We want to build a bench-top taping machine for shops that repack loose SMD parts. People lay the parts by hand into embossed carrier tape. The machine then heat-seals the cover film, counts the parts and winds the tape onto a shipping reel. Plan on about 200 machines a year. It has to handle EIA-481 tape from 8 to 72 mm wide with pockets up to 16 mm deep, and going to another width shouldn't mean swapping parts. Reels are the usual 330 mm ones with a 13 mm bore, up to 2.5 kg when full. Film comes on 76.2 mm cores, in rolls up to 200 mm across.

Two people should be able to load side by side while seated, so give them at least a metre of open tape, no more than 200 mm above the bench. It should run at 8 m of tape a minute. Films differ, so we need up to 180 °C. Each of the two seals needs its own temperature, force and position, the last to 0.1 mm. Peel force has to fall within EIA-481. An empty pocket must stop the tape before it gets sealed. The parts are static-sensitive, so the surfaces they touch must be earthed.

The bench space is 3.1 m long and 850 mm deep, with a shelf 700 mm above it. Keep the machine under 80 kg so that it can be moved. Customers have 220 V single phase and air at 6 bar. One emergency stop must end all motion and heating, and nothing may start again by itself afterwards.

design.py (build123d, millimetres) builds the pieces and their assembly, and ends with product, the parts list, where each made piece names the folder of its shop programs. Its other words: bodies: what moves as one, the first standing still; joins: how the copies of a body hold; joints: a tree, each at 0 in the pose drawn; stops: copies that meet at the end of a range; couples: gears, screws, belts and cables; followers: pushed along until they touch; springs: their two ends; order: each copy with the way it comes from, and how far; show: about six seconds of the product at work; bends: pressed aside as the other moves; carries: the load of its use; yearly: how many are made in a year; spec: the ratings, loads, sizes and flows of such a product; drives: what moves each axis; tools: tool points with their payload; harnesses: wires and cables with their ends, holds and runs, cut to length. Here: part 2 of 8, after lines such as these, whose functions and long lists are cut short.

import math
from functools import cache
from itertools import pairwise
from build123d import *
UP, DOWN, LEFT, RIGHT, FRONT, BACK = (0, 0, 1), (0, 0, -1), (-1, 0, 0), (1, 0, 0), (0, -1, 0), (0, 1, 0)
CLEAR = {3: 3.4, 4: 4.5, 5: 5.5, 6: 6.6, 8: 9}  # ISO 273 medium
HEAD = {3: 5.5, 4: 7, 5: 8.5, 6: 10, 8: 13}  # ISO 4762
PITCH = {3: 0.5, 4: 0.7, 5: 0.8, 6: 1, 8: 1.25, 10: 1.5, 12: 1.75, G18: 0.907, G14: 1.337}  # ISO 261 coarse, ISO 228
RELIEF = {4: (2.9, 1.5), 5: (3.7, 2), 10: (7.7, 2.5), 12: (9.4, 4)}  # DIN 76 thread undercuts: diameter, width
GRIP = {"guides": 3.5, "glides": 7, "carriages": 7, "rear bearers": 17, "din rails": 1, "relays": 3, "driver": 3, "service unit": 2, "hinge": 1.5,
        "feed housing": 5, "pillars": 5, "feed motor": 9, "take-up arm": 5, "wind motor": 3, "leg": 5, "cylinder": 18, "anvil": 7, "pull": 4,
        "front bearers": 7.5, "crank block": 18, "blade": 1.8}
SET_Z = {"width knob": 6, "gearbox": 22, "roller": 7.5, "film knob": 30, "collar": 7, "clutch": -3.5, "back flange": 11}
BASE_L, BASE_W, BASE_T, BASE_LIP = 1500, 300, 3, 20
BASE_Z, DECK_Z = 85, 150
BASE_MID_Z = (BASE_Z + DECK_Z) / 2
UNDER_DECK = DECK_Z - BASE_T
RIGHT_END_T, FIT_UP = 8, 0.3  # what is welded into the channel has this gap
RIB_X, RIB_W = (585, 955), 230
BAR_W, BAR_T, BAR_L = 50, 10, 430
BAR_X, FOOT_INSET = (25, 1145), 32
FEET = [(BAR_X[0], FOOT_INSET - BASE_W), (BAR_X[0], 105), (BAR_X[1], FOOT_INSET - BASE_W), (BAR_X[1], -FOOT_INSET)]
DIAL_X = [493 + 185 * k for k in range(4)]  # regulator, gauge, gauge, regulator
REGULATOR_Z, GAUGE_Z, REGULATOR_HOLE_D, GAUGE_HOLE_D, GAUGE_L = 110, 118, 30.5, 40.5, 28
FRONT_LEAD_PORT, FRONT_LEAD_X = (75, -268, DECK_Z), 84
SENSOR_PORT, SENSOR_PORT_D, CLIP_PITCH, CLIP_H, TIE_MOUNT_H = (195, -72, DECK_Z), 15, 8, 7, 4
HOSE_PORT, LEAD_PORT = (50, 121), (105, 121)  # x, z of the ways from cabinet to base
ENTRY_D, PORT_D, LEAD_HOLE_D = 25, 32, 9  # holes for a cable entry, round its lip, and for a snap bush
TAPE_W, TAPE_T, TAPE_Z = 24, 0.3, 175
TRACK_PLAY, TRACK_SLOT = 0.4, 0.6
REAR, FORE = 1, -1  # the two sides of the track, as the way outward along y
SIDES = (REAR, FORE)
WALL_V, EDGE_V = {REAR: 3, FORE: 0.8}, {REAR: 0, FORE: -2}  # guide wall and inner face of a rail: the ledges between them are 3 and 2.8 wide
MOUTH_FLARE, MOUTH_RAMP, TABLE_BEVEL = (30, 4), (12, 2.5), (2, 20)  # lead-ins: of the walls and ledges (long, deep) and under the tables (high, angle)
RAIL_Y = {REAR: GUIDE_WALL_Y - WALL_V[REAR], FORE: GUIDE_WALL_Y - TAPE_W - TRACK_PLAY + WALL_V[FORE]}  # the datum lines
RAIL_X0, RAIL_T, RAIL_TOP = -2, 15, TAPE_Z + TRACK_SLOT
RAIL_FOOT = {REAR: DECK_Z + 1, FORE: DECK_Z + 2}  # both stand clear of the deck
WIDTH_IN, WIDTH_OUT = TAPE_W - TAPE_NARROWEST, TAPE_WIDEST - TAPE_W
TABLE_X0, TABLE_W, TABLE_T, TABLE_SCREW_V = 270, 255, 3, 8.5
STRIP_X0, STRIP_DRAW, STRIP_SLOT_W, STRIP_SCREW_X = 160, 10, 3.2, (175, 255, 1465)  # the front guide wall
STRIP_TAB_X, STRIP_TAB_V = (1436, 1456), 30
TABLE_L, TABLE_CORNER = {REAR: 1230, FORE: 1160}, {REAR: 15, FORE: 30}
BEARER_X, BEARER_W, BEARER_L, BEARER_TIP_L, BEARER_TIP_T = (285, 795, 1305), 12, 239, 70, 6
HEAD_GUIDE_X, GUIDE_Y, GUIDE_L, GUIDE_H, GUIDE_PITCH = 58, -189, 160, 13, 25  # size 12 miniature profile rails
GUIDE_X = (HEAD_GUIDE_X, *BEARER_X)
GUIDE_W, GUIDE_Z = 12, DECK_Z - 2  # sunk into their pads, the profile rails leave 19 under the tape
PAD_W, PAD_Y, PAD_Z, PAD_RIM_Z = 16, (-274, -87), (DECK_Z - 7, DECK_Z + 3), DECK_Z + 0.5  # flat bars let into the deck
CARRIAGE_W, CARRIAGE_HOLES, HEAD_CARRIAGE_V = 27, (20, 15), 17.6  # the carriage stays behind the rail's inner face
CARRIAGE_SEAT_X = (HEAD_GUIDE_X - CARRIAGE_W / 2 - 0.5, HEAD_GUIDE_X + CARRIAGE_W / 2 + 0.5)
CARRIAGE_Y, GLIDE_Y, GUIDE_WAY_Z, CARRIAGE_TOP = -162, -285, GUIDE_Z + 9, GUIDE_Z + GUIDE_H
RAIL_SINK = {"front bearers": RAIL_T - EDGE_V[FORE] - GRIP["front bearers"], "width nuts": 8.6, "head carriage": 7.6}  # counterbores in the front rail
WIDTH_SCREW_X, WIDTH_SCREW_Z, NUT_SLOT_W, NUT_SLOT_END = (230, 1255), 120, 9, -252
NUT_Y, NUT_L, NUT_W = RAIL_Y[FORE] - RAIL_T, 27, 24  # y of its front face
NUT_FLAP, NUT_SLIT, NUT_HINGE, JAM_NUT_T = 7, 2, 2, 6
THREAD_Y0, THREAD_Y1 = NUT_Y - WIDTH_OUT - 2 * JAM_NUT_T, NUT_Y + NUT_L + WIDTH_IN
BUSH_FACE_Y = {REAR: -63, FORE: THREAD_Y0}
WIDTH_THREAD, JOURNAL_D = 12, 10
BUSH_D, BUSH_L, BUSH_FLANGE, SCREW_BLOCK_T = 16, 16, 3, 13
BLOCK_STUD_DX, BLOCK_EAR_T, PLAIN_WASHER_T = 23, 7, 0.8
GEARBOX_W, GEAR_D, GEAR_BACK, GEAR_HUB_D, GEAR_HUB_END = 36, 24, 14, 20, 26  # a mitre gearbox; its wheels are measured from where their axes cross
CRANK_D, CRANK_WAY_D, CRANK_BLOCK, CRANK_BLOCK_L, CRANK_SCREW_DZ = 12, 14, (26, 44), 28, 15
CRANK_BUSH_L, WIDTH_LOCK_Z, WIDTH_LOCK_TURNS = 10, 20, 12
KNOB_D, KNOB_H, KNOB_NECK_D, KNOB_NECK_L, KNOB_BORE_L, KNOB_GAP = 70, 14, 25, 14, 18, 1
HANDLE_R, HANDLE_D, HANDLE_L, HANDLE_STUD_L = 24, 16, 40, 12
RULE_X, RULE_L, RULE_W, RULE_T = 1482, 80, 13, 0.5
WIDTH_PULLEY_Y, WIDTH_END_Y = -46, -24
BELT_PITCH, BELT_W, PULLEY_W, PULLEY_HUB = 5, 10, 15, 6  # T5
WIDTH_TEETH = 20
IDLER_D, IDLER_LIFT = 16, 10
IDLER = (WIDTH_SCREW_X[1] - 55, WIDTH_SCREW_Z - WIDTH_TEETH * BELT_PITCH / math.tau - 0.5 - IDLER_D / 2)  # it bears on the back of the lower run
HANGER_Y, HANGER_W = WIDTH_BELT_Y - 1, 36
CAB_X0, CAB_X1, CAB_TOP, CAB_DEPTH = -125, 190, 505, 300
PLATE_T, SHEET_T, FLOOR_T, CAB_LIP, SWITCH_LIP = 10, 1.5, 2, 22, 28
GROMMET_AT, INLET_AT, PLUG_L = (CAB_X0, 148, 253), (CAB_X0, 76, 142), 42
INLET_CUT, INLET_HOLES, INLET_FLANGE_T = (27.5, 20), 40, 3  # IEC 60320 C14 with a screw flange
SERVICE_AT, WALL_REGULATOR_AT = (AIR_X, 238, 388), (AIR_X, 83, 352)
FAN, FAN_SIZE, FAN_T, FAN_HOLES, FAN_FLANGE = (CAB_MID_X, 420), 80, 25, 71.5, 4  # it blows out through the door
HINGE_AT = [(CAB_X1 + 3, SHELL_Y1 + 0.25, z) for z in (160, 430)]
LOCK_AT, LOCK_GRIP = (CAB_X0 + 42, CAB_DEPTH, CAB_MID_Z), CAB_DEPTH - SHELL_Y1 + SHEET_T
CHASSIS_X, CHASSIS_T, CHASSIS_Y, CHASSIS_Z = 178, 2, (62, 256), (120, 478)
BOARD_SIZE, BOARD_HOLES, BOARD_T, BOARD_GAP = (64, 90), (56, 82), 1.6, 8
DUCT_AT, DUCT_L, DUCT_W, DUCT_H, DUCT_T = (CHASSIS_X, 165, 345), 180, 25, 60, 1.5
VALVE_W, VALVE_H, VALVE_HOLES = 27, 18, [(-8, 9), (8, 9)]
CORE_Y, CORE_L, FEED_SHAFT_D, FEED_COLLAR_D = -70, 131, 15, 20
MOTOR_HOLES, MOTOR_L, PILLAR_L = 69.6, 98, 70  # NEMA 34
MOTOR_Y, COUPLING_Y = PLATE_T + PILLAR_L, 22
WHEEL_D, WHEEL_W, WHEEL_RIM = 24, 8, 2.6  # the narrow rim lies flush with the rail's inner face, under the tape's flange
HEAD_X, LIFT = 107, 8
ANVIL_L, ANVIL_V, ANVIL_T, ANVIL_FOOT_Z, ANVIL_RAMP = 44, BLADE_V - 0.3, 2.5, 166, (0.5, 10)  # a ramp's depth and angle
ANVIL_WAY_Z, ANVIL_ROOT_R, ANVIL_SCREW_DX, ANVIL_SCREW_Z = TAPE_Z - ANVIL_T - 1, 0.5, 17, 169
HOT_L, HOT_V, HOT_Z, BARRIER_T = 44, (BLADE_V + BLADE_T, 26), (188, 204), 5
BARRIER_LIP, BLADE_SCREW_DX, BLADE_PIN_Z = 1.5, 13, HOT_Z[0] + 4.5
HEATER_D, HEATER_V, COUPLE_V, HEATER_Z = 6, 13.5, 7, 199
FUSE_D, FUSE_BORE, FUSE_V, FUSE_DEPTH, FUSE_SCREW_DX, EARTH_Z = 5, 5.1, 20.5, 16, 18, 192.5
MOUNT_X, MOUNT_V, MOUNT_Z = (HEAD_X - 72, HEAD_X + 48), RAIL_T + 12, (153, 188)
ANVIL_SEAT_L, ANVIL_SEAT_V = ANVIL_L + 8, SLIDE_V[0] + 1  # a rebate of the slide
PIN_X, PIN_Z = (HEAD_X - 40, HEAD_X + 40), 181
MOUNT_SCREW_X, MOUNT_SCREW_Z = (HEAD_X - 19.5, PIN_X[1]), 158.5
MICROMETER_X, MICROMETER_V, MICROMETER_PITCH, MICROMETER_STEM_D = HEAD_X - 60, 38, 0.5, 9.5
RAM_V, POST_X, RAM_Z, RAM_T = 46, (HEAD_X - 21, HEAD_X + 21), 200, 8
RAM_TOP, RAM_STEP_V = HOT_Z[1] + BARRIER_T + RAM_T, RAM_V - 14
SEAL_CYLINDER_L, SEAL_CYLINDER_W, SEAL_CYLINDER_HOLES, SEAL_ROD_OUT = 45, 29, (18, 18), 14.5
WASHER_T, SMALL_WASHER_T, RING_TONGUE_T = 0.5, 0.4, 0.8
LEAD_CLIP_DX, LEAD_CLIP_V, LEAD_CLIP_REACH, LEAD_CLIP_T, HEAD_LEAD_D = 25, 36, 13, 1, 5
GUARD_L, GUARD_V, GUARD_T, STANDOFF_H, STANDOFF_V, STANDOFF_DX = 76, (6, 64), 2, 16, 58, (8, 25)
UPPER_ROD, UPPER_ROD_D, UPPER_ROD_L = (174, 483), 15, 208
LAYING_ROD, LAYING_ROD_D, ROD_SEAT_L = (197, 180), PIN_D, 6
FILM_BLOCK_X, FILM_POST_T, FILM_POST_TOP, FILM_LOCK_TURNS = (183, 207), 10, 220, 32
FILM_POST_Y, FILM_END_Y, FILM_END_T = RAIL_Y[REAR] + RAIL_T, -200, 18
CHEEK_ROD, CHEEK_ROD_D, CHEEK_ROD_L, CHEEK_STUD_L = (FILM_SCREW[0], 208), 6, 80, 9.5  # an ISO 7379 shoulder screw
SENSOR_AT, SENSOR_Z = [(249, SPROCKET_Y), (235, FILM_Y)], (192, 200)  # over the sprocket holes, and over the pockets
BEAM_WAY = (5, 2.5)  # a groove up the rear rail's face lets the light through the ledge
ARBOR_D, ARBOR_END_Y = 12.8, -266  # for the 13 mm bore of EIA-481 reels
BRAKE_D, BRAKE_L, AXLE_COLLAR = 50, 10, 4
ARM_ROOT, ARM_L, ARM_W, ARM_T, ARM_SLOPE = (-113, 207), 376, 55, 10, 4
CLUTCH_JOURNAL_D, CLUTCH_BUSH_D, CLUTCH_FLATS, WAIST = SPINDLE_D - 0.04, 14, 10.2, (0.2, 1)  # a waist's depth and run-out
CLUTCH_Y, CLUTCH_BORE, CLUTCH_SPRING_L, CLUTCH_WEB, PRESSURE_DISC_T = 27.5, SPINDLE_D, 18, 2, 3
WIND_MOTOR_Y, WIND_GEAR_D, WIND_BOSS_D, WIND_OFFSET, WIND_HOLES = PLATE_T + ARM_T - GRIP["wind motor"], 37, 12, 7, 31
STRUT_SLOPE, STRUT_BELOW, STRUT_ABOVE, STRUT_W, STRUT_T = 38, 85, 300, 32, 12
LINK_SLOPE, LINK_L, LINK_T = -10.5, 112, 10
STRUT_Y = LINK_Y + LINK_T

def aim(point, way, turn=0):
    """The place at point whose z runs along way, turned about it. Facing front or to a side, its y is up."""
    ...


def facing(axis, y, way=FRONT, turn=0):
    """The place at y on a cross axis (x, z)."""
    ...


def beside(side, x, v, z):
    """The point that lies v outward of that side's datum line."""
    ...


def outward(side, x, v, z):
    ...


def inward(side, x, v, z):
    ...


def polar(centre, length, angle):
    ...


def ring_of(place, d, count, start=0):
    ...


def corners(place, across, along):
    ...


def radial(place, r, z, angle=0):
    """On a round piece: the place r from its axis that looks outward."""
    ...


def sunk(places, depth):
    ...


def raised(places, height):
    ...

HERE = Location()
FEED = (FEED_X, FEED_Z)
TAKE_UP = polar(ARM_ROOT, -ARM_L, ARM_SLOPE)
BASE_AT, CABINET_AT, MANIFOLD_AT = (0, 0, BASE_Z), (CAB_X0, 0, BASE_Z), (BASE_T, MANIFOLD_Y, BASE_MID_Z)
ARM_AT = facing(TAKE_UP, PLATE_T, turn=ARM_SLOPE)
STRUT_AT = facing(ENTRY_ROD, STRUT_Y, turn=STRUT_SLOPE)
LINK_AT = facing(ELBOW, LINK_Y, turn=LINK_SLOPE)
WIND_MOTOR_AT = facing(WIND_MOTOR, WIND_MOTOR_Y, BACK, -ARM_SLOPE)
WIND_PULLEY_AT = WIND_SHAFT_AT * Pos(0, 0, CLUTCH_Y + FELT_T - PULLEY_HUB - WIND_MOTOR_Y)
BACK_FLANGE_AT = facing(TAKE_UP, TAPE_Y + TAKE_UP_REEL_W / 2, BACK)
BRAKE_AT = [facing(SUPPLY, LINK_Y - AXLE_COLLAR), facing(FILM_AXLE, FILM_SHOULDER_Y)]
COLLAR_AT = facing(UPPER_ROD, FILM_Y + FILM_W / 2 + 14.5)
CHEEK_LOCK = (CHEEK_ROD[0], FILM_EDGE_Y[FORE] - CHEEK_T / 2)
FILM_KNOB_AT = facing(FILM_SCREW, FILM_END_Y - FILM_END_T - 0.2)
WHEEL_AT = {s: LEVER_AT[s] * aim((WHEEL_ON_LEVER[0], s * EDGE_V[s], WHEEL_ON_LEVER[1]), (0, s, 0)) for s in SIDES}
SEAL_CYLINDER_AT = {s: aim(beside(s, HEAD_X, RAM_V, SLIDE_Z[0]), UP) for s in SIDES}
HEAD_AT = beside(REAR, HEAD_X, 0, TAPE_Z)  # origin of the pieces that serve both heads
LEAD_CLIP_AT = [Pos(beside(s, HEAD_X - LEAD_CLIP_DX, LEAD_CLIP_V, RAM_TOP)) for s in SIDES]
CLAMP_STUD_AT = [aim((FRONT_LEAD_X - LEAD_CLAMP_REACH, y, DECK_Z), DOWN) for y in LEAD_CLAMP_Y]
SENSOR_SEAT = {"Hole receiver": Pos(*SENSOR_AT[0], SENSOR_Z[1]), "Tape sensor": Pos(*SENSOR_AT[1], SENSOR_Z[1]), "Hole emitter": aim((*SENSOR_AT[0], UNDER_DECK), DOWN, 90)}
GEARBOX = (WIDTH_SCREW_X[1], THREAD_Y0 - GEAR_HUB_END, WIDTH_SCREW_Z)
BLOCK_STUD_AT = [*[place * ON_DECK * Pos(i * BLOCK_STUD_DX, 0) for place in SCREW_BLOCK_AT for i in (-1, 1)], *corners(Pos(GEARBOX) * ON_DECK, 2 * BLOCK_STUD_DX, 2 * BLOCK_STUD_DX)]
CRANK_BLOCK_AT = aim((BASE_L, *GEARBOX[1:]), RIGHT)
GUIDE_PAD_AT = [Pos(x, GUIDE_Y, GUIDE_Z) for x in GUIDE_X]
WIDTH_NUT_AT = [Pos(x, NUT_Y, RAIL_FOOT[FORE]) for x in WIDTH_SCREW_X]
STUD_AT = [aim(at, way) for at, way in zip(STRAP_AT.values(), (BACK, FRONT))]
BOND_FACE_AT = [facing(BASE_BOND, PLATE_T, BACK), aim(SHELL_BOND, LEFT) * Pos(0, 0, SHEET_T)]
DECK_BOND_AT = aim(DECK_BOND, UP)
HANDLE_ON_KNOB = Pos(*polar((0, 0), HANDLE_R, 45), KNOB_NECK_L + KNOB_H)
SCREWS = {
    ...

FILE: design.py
    "mains inlet": ("Countersunk", 3, 8, [aim(INLET_AT, LEFT) * Pos(i * INLET_HOLES / 2, 0, INLET_FLANGE_T) for i in (-1, 1)]),
    "service unit": ("Button", 4, 8, [aim((CAB_X0 - GRIP["service unit"], SERVICE_AT[1], SERVICE_AT[2] + dz), LEFT) for dz in (-24, 28)]),
    "regulator bracket": ("Button", 4, 8, [aim((CAB_X0 - BASE_T, WALL_REGULATOR_AT[1] + dy, WALL_REGULATOR_AT[2] + 28), LEFT) for dy in (-19, 19)]),
    **{f"hinge {leaf}": ("Button", 4, 8, [aim((CAB_X1 + GRIP["hinge"] + WASHER_T, y + dy, z + dz), RIGHT) for _, y, z in HINGE_AT for dz in (-16, 16)])
       for leaf, dy in (("frame", -10), ("door", 10))},
    "fan": ("Button", 4, 12, corners(facing(FAN, CAB_DEPTH, BACK), FAN_HOLES, FAN_HOLES)),
    "lock cam": ("Button", 4, 8, [aim(LOCK_AT, FRONT) * Pos(0, 0, LOCK_GRIP + 2)]),
    "feed housing": ("Cap", 4, 10, ring_of(facing(FEED, PLATE_T + GRIP["feed housing"], BACK), 64, 4)),
    "pillars": ("Cap", 5, 16, corners(facing(FEED, PLATE_T - GRIP["pillars"]), MOTOR_HOLES, MOTOR_HOLES)),
    "feed motor": ("Cap", 5, 20, corners(facing(FEED, MOTOR_Y + GRIP["feed motor"], BACK), MOTOR_HOLES, MOTOR_HOLES)),
    "roller": ("Set", 5, 12, [radial(facing(FEED, CORE_Y), 19, SET_Z["roller"], 90)]),
    "film post": ("Cap", 4, 16, [outward(REAR, x, RAIL_T + FILM_POST_T, 162) for x in (FILM_BLOCK_X[0] + 6, FILM_BLOCK_X[1] - 6)]),
    "laying rod": ("Cap", 4, 16, [facing(LAYING_ROD, FILM_END_Y - FILM_END_T + 4.5)]),
    "film knob": ("Set", 3, 4, [radial(FILM_KNOB_AT, 6.5, SET_Z["film knob"], 90)]),
    "film cheek": ("Set", 4, 8, [aim((*CHEEK_LOCK, CHEEK_ROD[1] + CHEEK_ROD_D / 2 + 8), UP)]),
    "sensor bracket": ("Cap", 4, 16, [outward(REAR, x, RAIL_T + FILM_POST_T, 162) for x, _ in SENSOR_AT]),
    "collar": ("Cap", 3, 8, [radial(COLLAR_AT, UPPER_ROD_D / 2 + 8, SET_Z["collar"], 90)]),
    "take-up arm": ("Cap", 5, 16, [facing(ARM_ROOT, PLATE_T - GRIP["take-up arm"]) * Pos(u, w) for u, w in ((0, 20), (13, 1), (0, -18))]),
    "take-up housing": ("Countersunk", 4, 20, ring_of(facing(TAKE_UP, PLATE_T + ARM_T, BACK), 38, 3, 60)),
    "wind motor": ("Button", 3, 6, ring_of(WIND_MOTOR_AT * Pos(WIND_OFFSET, 0, GRIP["wind motor"]), WIND_HOLES, 6, -60)[:3]),  # the three that a key reaches past the belt
    "wind pulley": ("Set", 3, 4, [radial(WIND_PULLEY_AT, 6.5, PULLEY_HUB / 2)]),
    "clutch": ("Set", 4, 8, [radial(facing(TAKE_UP, CLUTCH_Y, BACK), 13.5, SET_Z["clutch"], -90)]),
    "back flange": ("Set", 4, 8, [radial(BACK_FLANGE_AT, ARBOR_D / 2 + 7.5, SET_Z["back flange"], -90)]),
    "brakes": ("Set", 4, 8, [radial(place, ARBOR_D / 2 + 8, BRAKE_L / 2, 90) for place in BRAKE_AT]),
    "belt guard": ("Button", 3, 6, [ARM_AT * aim((u, i * (ARM_W / 2 + SHEET_T), -ARM_T / 2), (0, i, 0)) for i in (1, -1) for u in (-22, 100)]),
    "arm block": ("Cap", 6, 20, [aim((BASE_L - RIGHT_END_T, STRUT_Y - 20, BASE_MID_Z + dz), LEFT) for dz in (-15, 15)]),
    "strut": ("Cap", 6, 20, [STRUT_AT * aim((u - STRUT_BELOW, 0, -STRUT_T), DOWN) for u in (6, 26)]),
    "elbow": ("Cap", 8, 20, [LINK_AT * aim((0, 0, -LINK_T - STRUT_T), DOWN)]),
}
for s, side in zip(SIDES, ("rear", "front")):
    SCREWS |= {
        f"{side} table": ("Countersunk", 3, 8, [aim(beside(s, 330 + 210 * k, TABLE_SCREW_V, RAIL_TOP + TABLE_T), UP) for k in range(6)]),
        f"{side} table bearers": ("Countersunk", 3, 8, [aim(beside(s, x, v, RAIL_TOP + TABLE_T), UP) for x in BEARER_X for v in (70, 235)]),
        f"{side} anvil": ("Cap", 3, 12, [inward(s, HEAD_X + i * ANVIL_SCREW_DX, ANVIL_SEAT_V - GRIP["anvil"], ANVIL_SCREW_Z) for i in (-1, 1)]),
        f"{side} leg": ("Countersunk", 4, 12, [outward(s, x, RAIL_T + GRIP["leg"], 163) for x in (5, 23)]),
        f"{side} wheel": ("Button", 5, 12, [WHEEL_AT[s] * aim((0, 0, WHEEL_W - 5), DOWN)]),
        f"{side} mount": ("Cap", 5, 25, [outward(s, x, MOUNT_V, MOUNT_SCREW_Z) for x in MOUNT_SCREW_X]),
        f"{side} cylinder": ("Cap", 4, 25, corners(SEAL_CYLINDER_AT[s] * Pos(0, 0, GRIP["cylinder"]), *SEAL_CYLINDER_HOLES)),
        f"{side} micrometer": ("Set", 4, 5, [aim(beside(s, MICROMETER_X, MICROMETER_V + 5, PIN_Z + MICROMETER_STEM_D / 2 + 5), UP)]),
        f"{side} pull": ("Cap", 4, 10, [aim(beside(s, HEAD_X, RAM_V, RAM_Z + RAM_T), UP)]),
        f"{side} heater block": ("Cap", 3, 20, [aim(beside(s, HEAD_X + dx, COUPLE_V, RAM_TOP + SMALL_WASHER_T), UP) for dx in (-7, 7)]),
        f"{side} blade": ("Button", 3, 6, [inward(s, HEAD_X + i * BLADE_SCREW_DX, HOT_V[0] - GRIP["blade"], BLADE_PIN_Z) for i in (-1, 1)]),
        f"{side} heater": ("Set", 3, 8, [outward(s, HEAD_X, HEATER_V + HEATER_D / 2 + 8, HEATER_Z)]),
        f"{side} fuse": ("Set", 3, 3, [outward(s, HEAD_X - FUSE_SCREW_DX, FUSE_V + FUSE_D / 2 + 3, HEATER_Z)]),
        f"{side} earth": ("Button", 4, 6, [outward(s, HEAD_X, HOT_V[1] + WASHER_T, EARTH_Z)]),
        f"{side} lead clip": ("Button", 4, 8, raised([LEAD_CLIP_AT[SIDES.index(s)]], LEAD_CLIP_T)),
        f"{side} guard": ("Button", 3, 6, [aim(beside(s, HEAD_X - dx, STANDOFF_V, RAM_Z + RAM_T + STANDOFF_H + GUARD_T), UP) for dx in STANDOFF_DX]),
    }


def heads(group, seen_from=HERE):
    return [seen_from.inverse() * place for place in SCREWS[group][3]]


ON_CHASSIS = {"din rails": GRIP["din rails"], "duct": DUCT_T, "relays": GRIP["relays"], "earth": WASHER_T, "bond": WASHER_T + RING_TONGUE_T}  # what its screws clamp
CLINCH_AT = {"Left wall": [*sunk(heads("plate left"), PLATE_T + SHEET_T), *sunk(heads("service unit"), GRIP["service unit"] + SHEET_T),
                           *sunk(heads("regulator bracket"), BASE_T + SHEET_T)],
             "Right wall": [*sunk(heads("plate right"), PLATE_T + SHEET_T), *sunk(heads("hinge frame"), WASHER_T + GRIP["hinge"] + SHEET_T)],
             "Roof": sunk(heads("plate roof"), PLATE_T + SHEET_T), "Door": sunk(heads("hinge door"), WASHER_T + GRIP["hinge"] + SHEET_T),
             "Cabinet floor": [*sunk(heads("plate floor"), PLATE_T + FLOOR_T), *sunk(heads("driver"), GRIP["driver"] + FLOOR_T)],
             "Chassis": [place for group, grip in ON_CHASSIS.items() for place in sunk(heads(group), grip + CHASSIS_T)]}
BOARD_NUT_AT = [place * Rot(180, 0, 0) for place in sunk(heads("board"), BOARD_T + BOARD_GAP + CHASSIS_T)]
VALVE_NUT_AT = [place * Rot(180, 0, 0) for place in sunk(heads("valves"), VALVE_H + FLOOR_T)]
INLET_NUT_AT = [place * Rot(180, 0, 0) for place in sunk(heads("mains inlet"), INLET_FLANGE_T + SHEET_T)]
EARTH_WASHER_AT = [*heads("rear earth"), *heads("front earth"), *heads("earth"), *raised(STUD_AT, SHEET_T + WASHER_T), *sunk(heads("bond"), RING_TONGUE_T),
                   *raised(BOND_FACE_AT, WASHER_T), *heads("base bond"),
                   *raised([DECK_BOND_AT], BASE_T + WASHER_T), *sunk(heads("rail bond"), RING_TONGUE_T)]
CLINCH_NUTS = [(panel, place * Rot(180, 0, 0)) for panel, places in CLINCH_AT.items() for place in places]


# ---------------------------------------------------------------- features

CUT = Mode.SUBTRACT
STANDING, HANGING = (Align.CENTER, Align.CENTER, Align.MIN), (Align.CENTER, Align.CENTER, Align.MAX)


def datum(point):
    """Features are dimensioned in the machine's frame, and the piece's origin lies at this point of it."""
    return Locations(-Vector(point))


def block(xs, ys, zs, mode=Mode.ADD):
    with Locations((min(xs), min(ys), min(zs))):
        Box(abs(xs[1] - xs[0]), abs(ys[1] - ys[0]), abs(zs[1] - zs[0]), align=Align.MIN, mode=mode)


def outline(*points):
    """A sketch through corners (u, v), or (u, v, radius) where one is rounded."""
    with BuildSketch(mode=Mode.PRIVATE) as sketch:
        with BuildLine():
            Polyline(*[p[:2] for p in points], close=True)
        make_face()
        for u, v, r in (p for p in points if len(p) == 3 and p[2]):
            fillet(sketch.vertices().sort_by_distance((u, v, 0))[0], r)
    return sketch.sketch


def window(us, vs, r=0):
    return outline((us[0], vs[0], r), (us[1], vs[0], r), (us[1], vs[1], r), (us[0], vs[1], r))


def centred(w, h, r=0):
    return window((-w / 2, w / 2), (-h / 2, h / 2), r)


def folded(t, *points):
    """The section of sheet t thick along its middle line, bent to an inside radius of t."""
    with BuildSketch(mode=Mode.PRIVATE) as sketch:
        with BuildLine():
            FilletPolyline(*points, radius=1.5 * t)
        trace(line_width=t)
    return sketch.sketch


def prism(sketch, along, span, mode=Mode.ADD):
    """Extrudes a sketch over a span: along "x" it is drawn in (y, z), along "y" in (x, z), along "z" in (x, y)."""
    plane = {"x": Plane.YZ.offset(min(span)), "y": Plane.XZ.offset(-max(span)), "z": Plane.XY.offset(min(span))}[along]
    add(extrude(plane * sketch, amount=abs(span[1] - span[0]), dir=plane.z_dir, mode=Mode.PRIVATE), mode=mode)


def turned(*points, mode=Mode.ADD):
    """Revolves a half section (r, z) about z."""
    add(revolve(Plane.XZ * outline(*points), Axis.Z, mode=Mode.PRIVATE), mode=mode)


def stepped(start, *steps, bore=0, edge=0.5, lead=0):
    """A turned piece along z from start, in steps (diameter, z where it ends), with both ends chamfered; lead chamfers the bore."""
    section, z = [], start
    for d, end in steps:
        section += [(d / 2, z), (d / 2, end)]
        z = end
    if edge:
        first, last = section[0][0], section[-1][0]
        section = [(first - edge, start), (first, start + edge), *section[1:-1], (last, z - edge), (last - edge, z)]
    mouths = [(bore / 2, z - lead), (bore / 2, start + lead)] if lead else []
    turned((bore / 2 + lead, start), *section, (bore / 2 + lead, z), *mouths)


def boss(places, d, height, mode=Mode.ADD):
    with Locations(*places):
        Cylinder(d / 2, height, align=STANDING, mode=mode)


def drill(places, d, depth):
    with Locations(*places):
        Cylinder(d / 2, depth, align=HANGING, mode=CUT)


def ream(places, d, depth, lead=0.3):
    """Holes for a press fit, with a lead-in."""
    with Locations(*places):
        CounterSinkHole(d / 2, d / 2 + lead, depth, 90)


def seat(places, d, depth, lead=0.5):
    """A bearing's seat, with a 30 degree lead-in."""
    with Locations(*places):
        turned((0, 0), (d / 2 + lead * math.tan(math.radians(30)), 0), (d / 2, -lead), (d / 2, -depth), (0, -depth), mode=CUT)


def tap(places, m, depth):
    """Blind tapped holes: the tap drill goes three pitches deeper, and ends in its point."""
    r, floor = (m - PITCH[m]) / 2, -depth - 3 * PITCH[m]
    with Locations(*places):
        turned((0, 0), (m / 2, 0), (m / 2, -depth), (r, -depth), (r, floor), (0, floor - 0.6 * r), mode=CUT)


def clear_for(group, depth, seen_from=HERE, counterbore=0):
    """Clearance holes under a group's heads, countersunk or counterbored as the heads need."""
    kind, m = SCREWS[group][:2]
    r = CLEAR[m] / 2
    mouth = [(0, 0), (r, 0)]
    if kind == "Countersunk":
        mouth = [(0, 0), (1.12 * m, 0), (r, r - 1.12 * m)]
    elif counterbore:
        mouth = [(0, counterbore), (HEAD[m] / 2 + 0.5, counterbore), (HEAD[m] / 2 + 0.5, 0), (r, 0)]
    with Locations(*heads(group, seen_from)):
        turned(*mouth, (r, -depth), (0, -depth), mode=CUT)


def tap_for(group, grip, seen_from=HERE, through=0):
    """The threads of a group's screws, which start grip under the heads: through so much, or blind and two pitches deeper than the tips."""
    _, m, length, _ = SCREWS[group]
    if through:
        drill(sunk(heads(group, seen_from), grip), m, through)
    else:
        tap(sunk(heads(group, seen_from), grip), m, length - grip + 2 * PITCH[m])


def relief(m, shoulder, way):
    """The undercut between a shoulder and the thread that runs that way from it."""
    d, width = RELIEF[m]
    turned((d / 2, shoulder), (m / 2, shoulder), (m / 2, shoulder + way * width), (d / 2, shoulder + way * width), mode=CUT)


def waist(d, start, end):
    """A shaft is turned a little thinner between its bearing seats."""
    r, (depth, run_out) = d / 2, WAIST
    turned((r, start), (r - depth, start + run_out), (r - depth, end - run_out), (r, end), mode=CUT)


def hexagon(across_flats):
    return outline(*[polar((0, 0), across_flats / math.sqrt(3), 60 * k) for k in range(6)])


def flutes(d, count, cutter, span):
    """Grip flutes round a knob."""
    boss(ring_of(Pos(0, 0, span[0]), d + cutter / 2, count, 180 / count), cutter, span[1] - span[0], CUT)


def flat(r, span, angle=0):
    """A flat for a set screw or spanner, r from the axis."""
    with Locations(Rot(0, 0, angle)):
        block((r, r + 10), (-15, 15), span, CUT)


# ---------------------------------------------------------------- base and width drive

def make_base():
    half = BASE_T / 2
    low, high, front = BASE_Z + half, DECK_Z - half, half - BASE_W
    deck = (UNDER_DECK, DECK_Z)
    with BuildPart() as base, datum(BASE_AT):
        prism(folded(BASE_T, (BASE_LIP - BASE_W, low), (front, low), (front, high), (-half, high), (-half, low), (-BASE_LIP, low)), "x", (0, BASE_L))
        for x in WIDTH_SCREW_X:  # slots for the nuts
            prism(window((x - NUT_SLOT_W / 2, x + NUT_SLOT_W / 2), (NUT_SLOT_END, RAIL_Y[FORE] + WIDTH_IN + 5), 4), "z", deck, CUT)
        for x in GUIDE_X:  # for the pads
            prism(window((x - (PAD_W + FIT_UP) / 2, x + (PAD_W + FIT_UP) / 2), (PAD_Y[0], PAD_Y[1] + FIT_UP)), "z", deck, CUT)
        for ys in ((-250, -135), (-88, -42)):  # windows for the seal cylinders
            prism(window((HEAD_X - 18, HEAD_X + 45), ys, 3), "z", deck, CUT)
        drill([aim((x, -BASE_W, REGULATOR_Z), FRONT) for x in (DIAL_X[0], DIAL_X[3])], REGULATOR_HOLE_D, BASE_T)
        drill([aim((x, -BASE_W, GAUGE_Z), FRONT) for x in DIAL_X[1:3]], GAUGE_HOLE_D, BASE_T)
        drill([facing(at, 0, BACK) for at in (HOSE_PORT, LEAD_PORT)], ENTRY_D, BASE_T)
        drill([FRONT_LEAD_PORT], LEAD_HOLE_D, BASE_T)
        drill([SENSOR_PORT], SENSOR_PORT_D, BASE_T)
        boss(BLOCK_STUD_AT + CLAMP_STUD_AT + [DECK_BOND_AT], 4, BASE_T, CUT)  # for flush studs
        drill([SENSOR_SEAT["Hole emitter"]], 5, BASE_T)  # tapped M5 x 0.5
        for group in ("idler hanger", "plate to base"):
            clear_for(group, BASE_T)
        clear_for("foot bar", BAR_T + BASE_T)
        clear_for("base bond", WASHER_T + BASE_T)
        for group in ("glides", "rear bearers"):
            tap_for(group, GRIP[group], through=BASE_T)
    return base.part


def guide_seat():
    """The corners of a profile rail's seat, from the rail's middle. Its left wall is the reference edge."""
    left, right, end = -GUIDE_W / 2, GUIDE_W / 2 + 0.3, GUIDE_L / 2 + 3
    return [(left, -end, 3), (right, -end, 3), (right, end, 3), (left, end, 3)]


def make_guide_pad():
    """All four are milled in one set-up after welding: a seat for the profile rail, and a land and shoulder for the rear rail."""
    origin = GUIDE_PAD_AT[0].position
    xs, (inner, outer) = (GUIDE_X[0] - PAD_W / 2, GUIDE_X[0] + PAD_W / 2), across(REAR, 0, RAIL_T)
    with BuildPart() as pad, datum(origin):
        block(xs, PAD_Y, PAD_Z)
        block(xs, (PAD_Y[0], outer), (RAIL_FOOT[REAR], PAD_Z[1]), CUT)
        block(xs, (PAD_Y[0], inner), (PAD_RIM_Z, PAD_Z[1]), CUT)
        with Locations(origin):
            prism(outline(*guide_seat()), "z", (0, PAD_Z[1] - GUIDE_Z), CUT)
        tap_for("guides", GRIP["guides"], through=GUIDE_Z - PAD_Z[0])
        clear_for("rear rail", RAIL_FOOT[REAR] - PAD_Z[0])
    return pad.part


def base_inside(width=BASE_W - 2 * BASE_T - FIT_UP):
    """A plate across the channel, laid against its deck and front wall."""
    return window((BASE_T - BASE_W, BASE_T - BASE_W + width), (BASE_Z + BASE_T + FIT_UP, UNDER_DECK), BASE_T + 0.5)


def make_left_end_plate():
    with BuildPart() as plate, datum(BASE_AT):
        prism(base_inside(), "x", (0, BASE_T))
        block((0, BASE_T), (BASE_LIP + 0.3 - BASE_W, -BASE_LIP - 0.3), (BASE_Z + 0.8, BASE_MID_Z))  # it closes the gap between the lips
        clear_for("manifold", BASE_T)
    return plate.part


def make_right_end_plate():
    with BuildPart() as plate, datum((BASE_L, 0, BASE_Z)):
        prism(base_inside(), "x", (BASE_L - RIGHT_END_T, BASE_L))
        clear_for("arm block", RIGHT_END_T)
        drill([CRANK_BLOCK_AT], CRANK_WAY_D, RIGHT_END_T)
        tap_for("crank block", GRIP["crank block"], through=RIGHT_END_T)
    return plate.part


def make_base_rib():
    with BuildPart() as rib, datum((0, -BASE_W, BASE_Z)):
        prism(base_inside(RIB_W), "x", (0, BASE_T))
        prism(window((-285, -160), (BASE_MID_Z - 19, BASE_MID_Z + 19), 10), "x", (0, BASE_T), CUT)  # way for the hoses
    return rib.part


def make_left_foot_bar():
    with BuildPart() as bar, datum((BAR_X[0], 0, BASE_Z)):
        block((BAR_X[0] - BAR_W / 2, BAR_X[0] + BAR_W / 2), (-BASE_W, BAR_L - BASE_W), (BASE_Z - BAR_T, BASE_Z))
        drill([(*at, BASE_Z) for at in FEET[:2]], 10, BAR_T)  # tapped M10
        clear_for("foot bar", BAR_T)
        tap_for("cabinet floor", FLOOR_T, through=BAR_T)
    return bar.part


def make_right_foot_bar():
    """It lies inside the base, on its lips."""
    top = BASE_Z + BASE_T + BAR_T
    with BuildPart() as bar, datum((BAR_X[1], 0, BASE_Z)):
        block((BAR_X[1] - BAR_W / 2, BAR_X[1] + BAR_W / 2), (7 - BASE_W, -7), (top - BAR_T, top))
        drill([(*at, top) for at in FEET[2:]], 10, BAR_T)  # tapped M10
    return bar.part


def make_levelling_foot():
    with BuildPart() as foot:
        turned((0, 0), (24, 0), (24, 3, 1.5), (17, 8, 8), (8, 12), (5, 12), (5, BASE_Z + 11), (4, BASE_Z + 12), (0, BASE_Z + 12))
        prism(hexagon(16), "z", (12, 20))
    return foot.part

def make_width_screw():
    """z runs rearward from the front bush or the gearbox. Two jam nuts there take up the end play; they and the collar stop the track, so that no stop loads the blocks."""
    end, journal = WIDTH_END_Y - THREAD_Y0, JOURNAL_D - 0.05
    with BuildPart() as screw:
        stepped(-BUSH_L, (journal, 1), (WIDTH_THREAD, THREAD_Y1 - THREAD_Y0), (16, BUSH_FACE_Y[REAR] - THREAD_Y0 - 0.03), (journal, end))
        relief(WIDTH_THREAD, THREAD_Y1 - THREAD_Y0, -1)
        flat(4.5, (WIDTH_PULLEY_Y - THREAD_Y0, end))
    return screw.part


def make_screw_block():
    """A pillow block that hangs by its ears on two studs of the deck."""
    top, end = UNDER_DECK - WIDTH_SCREW_Z, BLOCK_STUD_DX + 7
    half = [(13, -14, 6), (13, top - BLOCK_EAR_T, 4.5), (end, top - BLOCK_EAR_T, 1), (end, top, 0)]
    with BuildPart() as bearer:
        prism(outline(*half, *[(-u, z, r) for u, z, r in reversed(half)]), "y", (-SCREW_BLOCK_T / 2, SCREW_BLOCK_T / 2))
        drill([aim((0, SCREW_BLOCK_T / 2, 0), BACK)], BUSH_D, SCREW_BLOCK_T)
        drill([(i * BLOCK_STUD_DX, 0, top) for i in (-1, 1)], CLEAR[4], BLOCK_EAR_T)
    return bearer.part


def make_screw_bush():
    with BuildPart() as bush:
        stepped(0, (22, BUSH_FLANGE), (BUSH_D, BUSH_L), bore=JOURNAL_D, edge=0.3)
    return bush.part


def make_width_nut():
    """Its tongue reaches through a slot of the deck to the front rail, at z = 0. Two screws draw its slit shut until the thread has no backlash."""
    axis, shoulder = WIDTH_SCREW_Z - RAIL_FOOT[FORE], UNDER_DECK - 1 - RAIL_FOOT[FORE]
    xs, solid = (-NUT_W / 2, NUT_W / 2), NUT_L - NUT_FLAP - NUT_SLIT
    with BuildPart() as nut:
        block(xs, (0, NUT_L), (axis - NUT_W / 2, shoulder))
        block(xs, (solid, solid + NUT_SLIT), (axis - NUT_W / 2, shoulder - NUT_HINGE), CUT)
        with Locations((0, RAIL_T / 2)):
            prism(centred(NUT_SLOT_W - 1, RAIL_T - 1, 1), "z", (shoulder, 0))
            tap([HERE], 5, 11.5)
        drill([aim((0, NUT_L, axis), BACK)], WIDTH_THREAD, NUT_L)  # tapped M12
        drill([aim((0, solid / 2, axis - NUT_W / 2), DOWN)], 6, NUT_W / 2)  # tapped M6 for the grease nipple
        clear_for("backlash 1", NUT_FLAP, WIDTH_NUT_AT[0])
        tap_for("backlash 1", NUT_FLAP + NUT_SLIT, WIDTH_NUT_AT[0])
    return nut.part


def make_grease_nipple():  # DIN 71412 A
    with BuildPart() as nipple:
        turned((0, -5.5), (2.4, -5.5), (3, -4.9), (3, 3), (2.45, 4.4), (2.45, 5.8), (3.25, 6.8), (3.25, 7.9), (1.6, 10.5), (1, 10.5), (1, 10), (0, 10))
        with Locations(Rot(0, 0, 30)):
            prism(hexagon(7), "z", (0, 3))
        drill([(0, 0, 3)], 2.5, 8.5)
        with Locations((0, 0, 9.6)):
            Sphere(0.9)  # the ball that closes it
    return nipple.part


def make_gearbox_case():
    """It hangs by its flange on four studs of the deck."""
    top, room = UNDER_DECK - WIDTH_SCREW_Z, (-GEAR_BACK, GEAR_BACK)
    with BuildPart() as case:
        prism(centred(GEARBOX_W, GEARBOX_W, 4), "z", (-GEARBOX_W / 2, top))
        prism(centred(2 * BLOCK_STUD_DX + 14, 2 * BLOCK_STUD_DX + 14, 6), "z", (top - BLOCK_EAR_T, top))
        block(room, room, room, CUT)
        boss([aim((0, 0, 0), way) for way in (RIGHT, BACK)], GEAR_HUB_D + 0.06, GEARBOX_W / 2, CUT)
        drill(corners(Pos(0, 0, top), 2 * BLOCK_STUD_DX, 2 * BLOCK_STUD_DX), CLEAR[4], BLOCK_EAR_T)
    return case.part


def make_gearbox_wheel():
    hub, rim = GEAR_HUB_D / 2, GEAR_D / 2
    with BuildPart() as wheel:
        turned((0, 7), (6.8, 7), (rim, rim + 0.2), (rim, GEAR_BACK), (hub, GEAR_BACK), (hub, GEAR_HUB_END), (0, GEAR_HUB_END))
        ream([(0, 0, GEAR_HUB_END)], JOURNAL_D, BUSH_L + 1)
        drill([radial(HERE, hub, SET_Z["gearbox"])], 4, hub)
    return wheel.part


def make_crank_shaft():
    """It runs from the gearbox out through the base's right end, at z = 0, to the knob."""
    hub, end, journal = GEARBOX[0] + GEAR_HUB_END - BASE_L, CRANK_BLOCK_L + KNOB_GAP + BUSH_L, JOURNAL_D - 0.05
    with BuildPart() as shaft:
        stepped(hub - BUSH_L, (journal, hub), (CRANK_D, -KNOB_GAP), (journal, end))
        for span in ((hub - BUSH_L, hub - 1), (end - BUSH_L + 1, end)):
            flat(4.5, span)
    return shaft.part


def make_crank_block():
    """It bears the crank shaft in a dry bush, and a thumb screw in its front locks the width."""
    with BuildPart() as bearer:
        prism(centred(*CRANK_BLOCK, 4), "z", (0, CRANK_BLOCK_L))
        ream([aim((0, 0, 0), DOWN)], CRANK_D, CRANK_BLOCK_L)
        drill([radial(HERE, CRANK_BLOCK[0] / 2, WIDTH_LOCK_Z, 180)], 5, CRANK_BLOCK[0] / 2)  # tapped M5
        clear_for("crank block", GRIP["crank block"], CRANK_BLOCK_AT, counterbore=CRANK_BLOCK_L - GRIP["crank block"])
    return bearer.part


def make_width_lock_screw():  # DIN 464
    with BuildPart() as screw:
        stepped(0, (5, 16), (10, 23.5), (20, 27.5))
        flutes(20, 16, 1.5, (23.5, 27.5))
    return screw.part


def make_handle_pin():
    with BuildPart() as pin:
        stepped(-HANDLE_STUD_L, (6, 0), (10, 2), (7, HANDLE_L - 4), (10, HANDLE_L))
        prism(hexagon(4), "z", (HANDLE_L - 3, HANDLE_L), CUT)
    return pin.part


def make_handle_grip():
    with BuildPart() as grip:
        turned((3.55, 2.1), (6, 2.1), (HANDLE_D / 2, HANDLE_L, 2), (5.2, HANDLE_L), (5.2, HANDLE_L - 4.1), (3.55, HANDLE_L - 4.1))
    return grip.part


def make_width_rule():
    """It lies across the deck, and the front rail's outer face shows the width on it."""
    with BuildPart() as rule:
        block((0, RULE_W), (-RULE_L - 2, 2), (0, RULE_T))
        for every, length in ((1, 3), (5, 5), (10, 7)):
            with Locations(*[(0, -y, RULE_T) for y in range(0, RULE_L + 1, every)]):
                block((0, length), (-0.1, 0.1), (-0.1, 0), CUT)
    return rule.part


def make_width_knob():
    with BuildPart() as knob:
        stepped(0, (KNOB_NECK_D, KNOB_NECK_L), (KNOB_D, KNOB_NECK_L + KNOB_H), edge=1)
        boss([HERE], JOURNAL_D, KNOB_BORE_L, CUT)
        flutes(KNOB_D, 8, 12, (KNOB_NECK_L, KNOB_NECK_L + KNOB_H))
        drill([radial(HERE, KNOB_NECK_D / 2, SET_Z["width knob"])], 4, KNOB_NECK_D / 2)  # tapped M4
        drill([HANDLE_ON_KNOB], 6, KNOB_H)  # tapped M6
    return knob.part


def make_idler_hanger():
    """The idler is pushed up its slot until the belt is taut."""
    x, half = IDLER[0], BASE_T / 2
    with BuildPart() as hanger, datum((x, HANGER_Y, UNDER_DECK)):
        prism(folded(BASE_T, (HANGER_Y - 26, UNDER_DECK - half), (HANGER_Y - half, UNDER_DECK - half), (HANGER_Y - half, BASE_Z + 1)), "x", (x - HANGER_W / 2, x + HANGER_W / 2))
        with Locations((x, 0, IDLER[1] + IDLER_LIFT / 2)):
            prism(centred(CLEAR[5], IDLER_LIFT + 7, 2.5), "y", (HANGER_Y - BASE_T, HANGER_Y), CUT)
        tap_for("idler hanger", BASE_T, through=BASE_T)
    return hanger.part


def make_washer(bore, d, t):
    with BuildPart() as washer:
        stepped(0, (d, t), bore=bore, edge=0)
    return washer.part


def timing_pulley(teeth, bore, hub_d=0, set_screw=0):
    """A flanged T5 pulley, standing on its hub."""
    r, foot = teeth * BELT_PITCH / math.tau - 0.52, PULLEY_HUB if hub_d else 0
    with BuildPart() as pulley:
        stepped(0, *([(hub_d, foot)] if hub_d else []), (2 * r + 5, foot + 1.5), (2 * r, foot + PULLEY_W - 1.5), (2 * r + 5, foot + PULLEY_W), bore=bore, edge=0)
        with PolarLocations(r, teeth):
            prism(outline((0.3, 1.7), (-1.95, 0.9), (-1.95, -0.9), (0.3, -1.7)), "z", (foot + 1.5, foot + PULLEY_W - 1.5), CUT)
        if set_screw:
            drill([radial(HERE, hub_d / 2, PULLEY_HUB / 2)], set_screw, hub_d / 2)
    return pulley.part


def timing_belt(teeth, pulleys, centres):
    """A T5 belt round a pulley at the origin and one at x = centres, with a tooth in the first one's groove at -x."""
    r1, r2 = (n * BELT_PITCH / math.tau for n in pulleys)
    lean = math.degrees(math.asin((r1 - r2) / centres))
    wrap, run = r1 * math.radians(90 + lean), centres * math.cos(math.radians(lean))

    def upper(s, h):
        """The point s along the pitch line from -x over the top, and h outside it."""
        if s < wrap:
            return polar((0, 0), r1 + h, 180 - math.degrees(s / r1))
        if s < wrap + run:
            return polar(polar((0, 0), r1 + h, 90 - lean), s - wrap, -lean)
        return polar((centres, 0), r2 + h, 90 - lean - math.degrees((s - wrap - run) / r2))

    tooth = ((-1.3, -0.45), (-0.85, -1.7), (0.85, -1.7), (1.3, -0.45))
    half = [upper(k * BELT_PITCH + u, h) for k in range(teeth) for u, h in tooth if 0 < k * BELT_PITCH + u < teeth * BELT_PITCH / 2]
    a, b = upper(wrap, 0.5), upper(wrap + run, 0.5)
    with BuildPart() as belt:
        with BuildLine() as back:
            Line(a, b)
            ThreePointArc(b, (centres + r2 + 0.5, 0), (b[0], -b[1]))
            Line((b[0], -b[1]), (a[0], -a[1]))
            ThreePointArc((a[0], -a[1]), (-r1 - 0.5, 0), a)
        extrude(Face(back.wire(), [Wire.make_polygon(half + [(x, -y) for x, y in reversed(half)])]), amount=BELT_W, dir=UP)
    return belt.part


def make_width_pulley():
    return timing_pulley(WIDTH_TEETH, JOURNAL_D, 23, 4)


def make_width_belt():
    centres = WIDTH_SCREW_X[1] - WIDTH_SCREW_X[0]
    return timing_belt(2 * centres // BELT_PITCH + WIDTH_TEETH, (WIDTH_TEETH, WIDTH_TEETH), centres)


# ---------------------------------------------------------------- track and tables

def across(side, v0, v1):
    """The span in y between two distances outward of that side's datum line."""
    return (RAIL_Y[side] + side * v0, RAIL_Y[side] + side * v1)


def rail_features(side, name):
    """The tape's flange lies on the ledge, and the wall beside it guides the edge. Both open out at the mouth."""
    (inner, outer), foot = across(side, EDGE_V[side], RAIL_T), RAIL_FOOT[side]
    wall, (flare_l, flare), (ramp_l, ramp) = RAIL_Y[side] + side * WALL_V[side], MOUTH_FLARE, MOUTH_RAMP
    prism(outline((inner, foot), (outer, foot), (outer, RAIL_TOP), (wall, RAIL_TOP), (wall, TAPE_Z), (inner, TAPE_Z)), "x", (RAIL_X0, BASE_L))
    prism(outline((BASE_L - flare_l, wall), (BASE_L, wall), (BASE_L, wall + side * flare)), "z", (TAPE_Z, RAIL_TOP), CUT)
    prism(outline((BASE_L - ramp_l, TAPE_Z), (BASE_L, TAPE_Z), (BASE_L, TAPE_Z - ramp)), "y", (inner, wall + side * flare / 2), CUT)
    block((HEAD_X - ANVIL_L / 2 - 0.5, HEAD_X + ANVIL_L / 2 + 0.5), (inner, outer), (ANVIL_WAY_Z, RAIL_TOP), CUT)
    tap_for(f"{name} table", TABLE_T)
    tap_for(f"{name} leg", GRIP["leg"], through=RAIL_T - EDGE_V[side])
    tap_for(f"{name} mount", MOUNT_V - RAIL_T, through=RAIL_T - EDGE_V[side])


def make_rear_rail():
    with BuildPart() as rail, datum(beside(REAR, 0, 0, TAPE_Z)):
        rail_features(REAR, "rear")
        block((SENSOR_AT[0][0] - BEAM_WAY[0] / 2, SENSOR_AT[0][0] + BEAM_WAY[0] / 2), across(REAR, 0, BEAM_WAY[1]), (DECK_Z, RAIL_TOP), CUT)
        tap_for("rear rail", RAIL_FOOT[REAR] - PAD_Z[0])
        tap_for("film post", FILM_POST_T, through=RAIL_T)
        tap_for("sensor bracket", FILM_POST_T, through=RAIL_T)
    return rail.part


def make_front_rail():
    through = across(FORE, EDGE_V[FORE], RAIL_T)
    with BuildPart() as rail, datum(beside(FORE, 0, 0, TAPE_Z)):
        rail_features(FORE, "front")
        block((STRIP_X0 - 1, BASE_L), through, (TAPE_Z, RAIL_TOP), CUT)  # the guide strip's seat
        tap_for("guide strip", TRACK_SLOT)
        tap_for("rail bond", WASHER_T + RING_TONGUE_T)
        for x in BEARER_X:  # it passes over the profile rails
            block((x - 8, x + 8), through, (DECK_Z, GUIDE_WAY_Z), CUT)
        block(CARRIAGE_SEAT_X, through, (DECK_Z, CARRIAGE_TOP), CUT)  # and sits on a carriage beside the head
        for group, depth in RAIL_SINK.items():
            clear_for(group, RAIL_TOP - RAIL_FOOT[FORE], counterbore=depth)
    return rail.part


def make_guide_strip():
    """The front guide wall, clamped between rail and table. For 8 tape and the widest pockets, which leave less flange than the ledge is wide,
    it is drawn to the right by its tab, and its slanted slots bring it in over the ledge."""
    (flare_l, flare), (tab0, tab1), wall = MOUTH_FLARE, STRIP_TAB_X, WALL_V[FORE]
    plan = [(STRIP_X0, wall, 0), (BASE_L - flare_l, wall, 0), (BASE_L, wall + flare, 2), (BASE_L, RAIL_T, 2), (tab1, RAIL_T, 2), (tab1, STRIP_TAB_V, 6),
            (tab0, STRIP_TAB_V, 6), (tab0, RAIL_T, 2), (STRIP_X0, RAIL_T, 1)]
    with BuildSketch() as slot:
        SlotCenterPoint((-STRIP_DRAW / 2, EDGE_V[FORE] / 2), (0, 0), STRIP_SLOT_W)
    with BuildPart() as strip, datum(beside(FORE, STRIP_X0, 0, TAPE_Z)):
        prism(outline(*[(x, RAIL_Y[FORE] - v, r) for x, v, r in plan]), "z", (TAPE_Z, RAIL_TOP))
        with Locations(*heads("guide strip"), *sunk(heads("front table"), TABLE_T)):
            prism(slot.sketch, "z", (-TRACK_SLOT, 0), CUT)
    return strip.part


def make_anvil(root=ANVIL_ROOT_R):
    """Its heel is screwed into the slide's rebate, with its ground top against the shoulder; its tongue reaches through the rail, level with the ledge and always under the blade."""
    (tip, back), (drop, angle), under = across(REAR, ANVIL_V, ANVIL_SEAT_V), ANVIL_RAMP, TAPE_Z - ANVIL_T
    heel = back - GRIP["anvil"]
    with BuildPart() as anvil, datum(HEAD_AT):
        prism(outline((tip, TAPE_Z), (tip, under), (heel, under, root), (heel, ANVIL_FOOT_Z), (back, ANVIL_FOOT_Z), (back, TAPE_Z)), "x", (HEAD_X - ANVIL_L / 2, HEAD_X + ANVIL_L / 2))
        for i in (-1, 1):  # ramps lead the tape's end over it
            end = HEAD_X + i * ANVIL_L / 2
            prism(outline((end, TAPE_Z), (end - i * drop / math.tan(math.radians(angle)), TAPE_Z), (end, TAPE_Z - drop)), "y", (tip, back), CUT)
        clear_for("rear anvil", GRIP["anvil"])
    return anvil.part


def table(side, name, bevelled):
    """Its inner edge reaches over the ledge and keeps the tape down."""
    inner, outer = across(side, EDGE_V[side], TABLE_W)
    end, (rise, angle) = TABLE_X0 + TABLE_L[side], TABLE_BEVEL
    with BuildPart() as plate, datum(beside(side, TABLE_X0, 0, RAIL_TOP)):
        prism(outline((TABLE_X0, inner, 2), (end, inner, 2), (end, outer, TABLE_CORNER[side]), (TABLE_X0, outer, 5)), "z", (RAIL_TOP, RAIL_TOP + TABLE_T))
        if bevelled:
            prism(outline((end, RAIL_TOP), (end, RAIL_TOP + rise), (end - rise / math.tan(math.radians(angle)), RAIL_TOP)), "y", (inner, outer), CUT)
        clear_for(f"{name} table", TABLE_T)
        clear_for(f"{name} table bearers", TABLE_T)
    return plate.part


def make_rear_table(bevelled=True):
    return table(REAR, "rear", bevelled)


def make_front_table(bevelled=True):
    return table(FORE, "front", bevelled)


def make_rear_bearer():
    x = BEARER_X[0]
    with BuildPart() as bearer, datum(beside(REAR, x, RAIL_T, RAIL_TOP)):
        block((x - BEARER_W / 2, x + BEARER_W / 2), across(REAR, RAIL_T, RAIL_T + BEARER_L), (DECK_Z, RAIL_TOP))
        block((x - BEARER_W / 2, x + BEARER_W / 2), (RAIL_Y[REAR], PAD_Y[1] + 2), (DECK_Z, PAD_Z[1] + 1), CUT)  # over the pad's shoulder
        clear_for("rear bearers", GRIP["rear bearers"], counterbore=10)
        tap_for("rear table bearers", TABLE_T)
    return bearer.part


def make_front_bearer():
    x, half = BEARER_X[0], BEARER_W / 2
    root, tip = across(FORE, RAIL_T, RAIL_T + BEARER_L)
    flank = [(14, root, 0), (14, root - 40, 5), (half, root - 70, 10), (half, tip, 1)]
    with BuildPart() as bearer, datum(beside(FORE, x, RAIL_T, RAIL_TOP)):
        prism(outline(*[(x + u, y, r) for u, y, r in flank], *[(x - u, y, r) for u, y, r in reversed(flank)]), "z", (CARRIAGE_TOP, RAIL_TOP))
        block((x - half, x + half), (tip, tip + BEARER_TIP_L), (CARRIAGE_TOP, RAIL_TOP - BEARER_TIP_T), CUT)
        clear_for("carriages", GRIP["carriages"], counterbore=8)
        tap_for("front bearers", GRIP["front bearers"])
        tap_for("front table bearers", TABLE_T, through=RAIL_TOP - CARRIAGE_TOP)
    return bearer.part


def guide_section(play):
    flank = [(6 + play, 0), (6 + play, 3.6), (5 + play, 4.6), (5 + play, 5.4), (6 + play, 6.4), (6 + play, 8 + play)]
    return outline(*flank, *[(-u, z) for u, z in reversed(flank)])


def make_guide_rail():
    with BuildPart() as rail:
        prism(guide_section(0), "y", (-GUIDE_L / 2, GUIDE_L / 2))
        clear_for("guides", GRIP["guides"], GUIDE_PAD_AT[0], counterbore=4.5)
    return rail.part


def make_guide_carriage():
    with BuildPart() as carriage:
        block((-CARRIAGE_W / 2, CARRIAGE_W / 2), (-10.85, 10.85), (3, GUIDE_H))
        block((-13, 13), (-17.35, 17.35), (3, GUIDE_H - 0.5))  # end caps with wipers
        prism(guide_section(0.05), "y", (-18, 18), CUT)
        drill(corners(Pos(0, 0, GUIDE_H), *CARRIAGE_HOLES), 3, 3.5)
    return carriage.part


def make_table_glide():
    with BuildPart() as glide:
        stepped(0, (18, CARRIAGE_TOP - DECK_Z - 0.05), bore=CLEAR[3])
        boss([(0, 0, GRIP["glides"])], HEAD[3] + 1, GUIDE_H, CUT)
    return glide.part
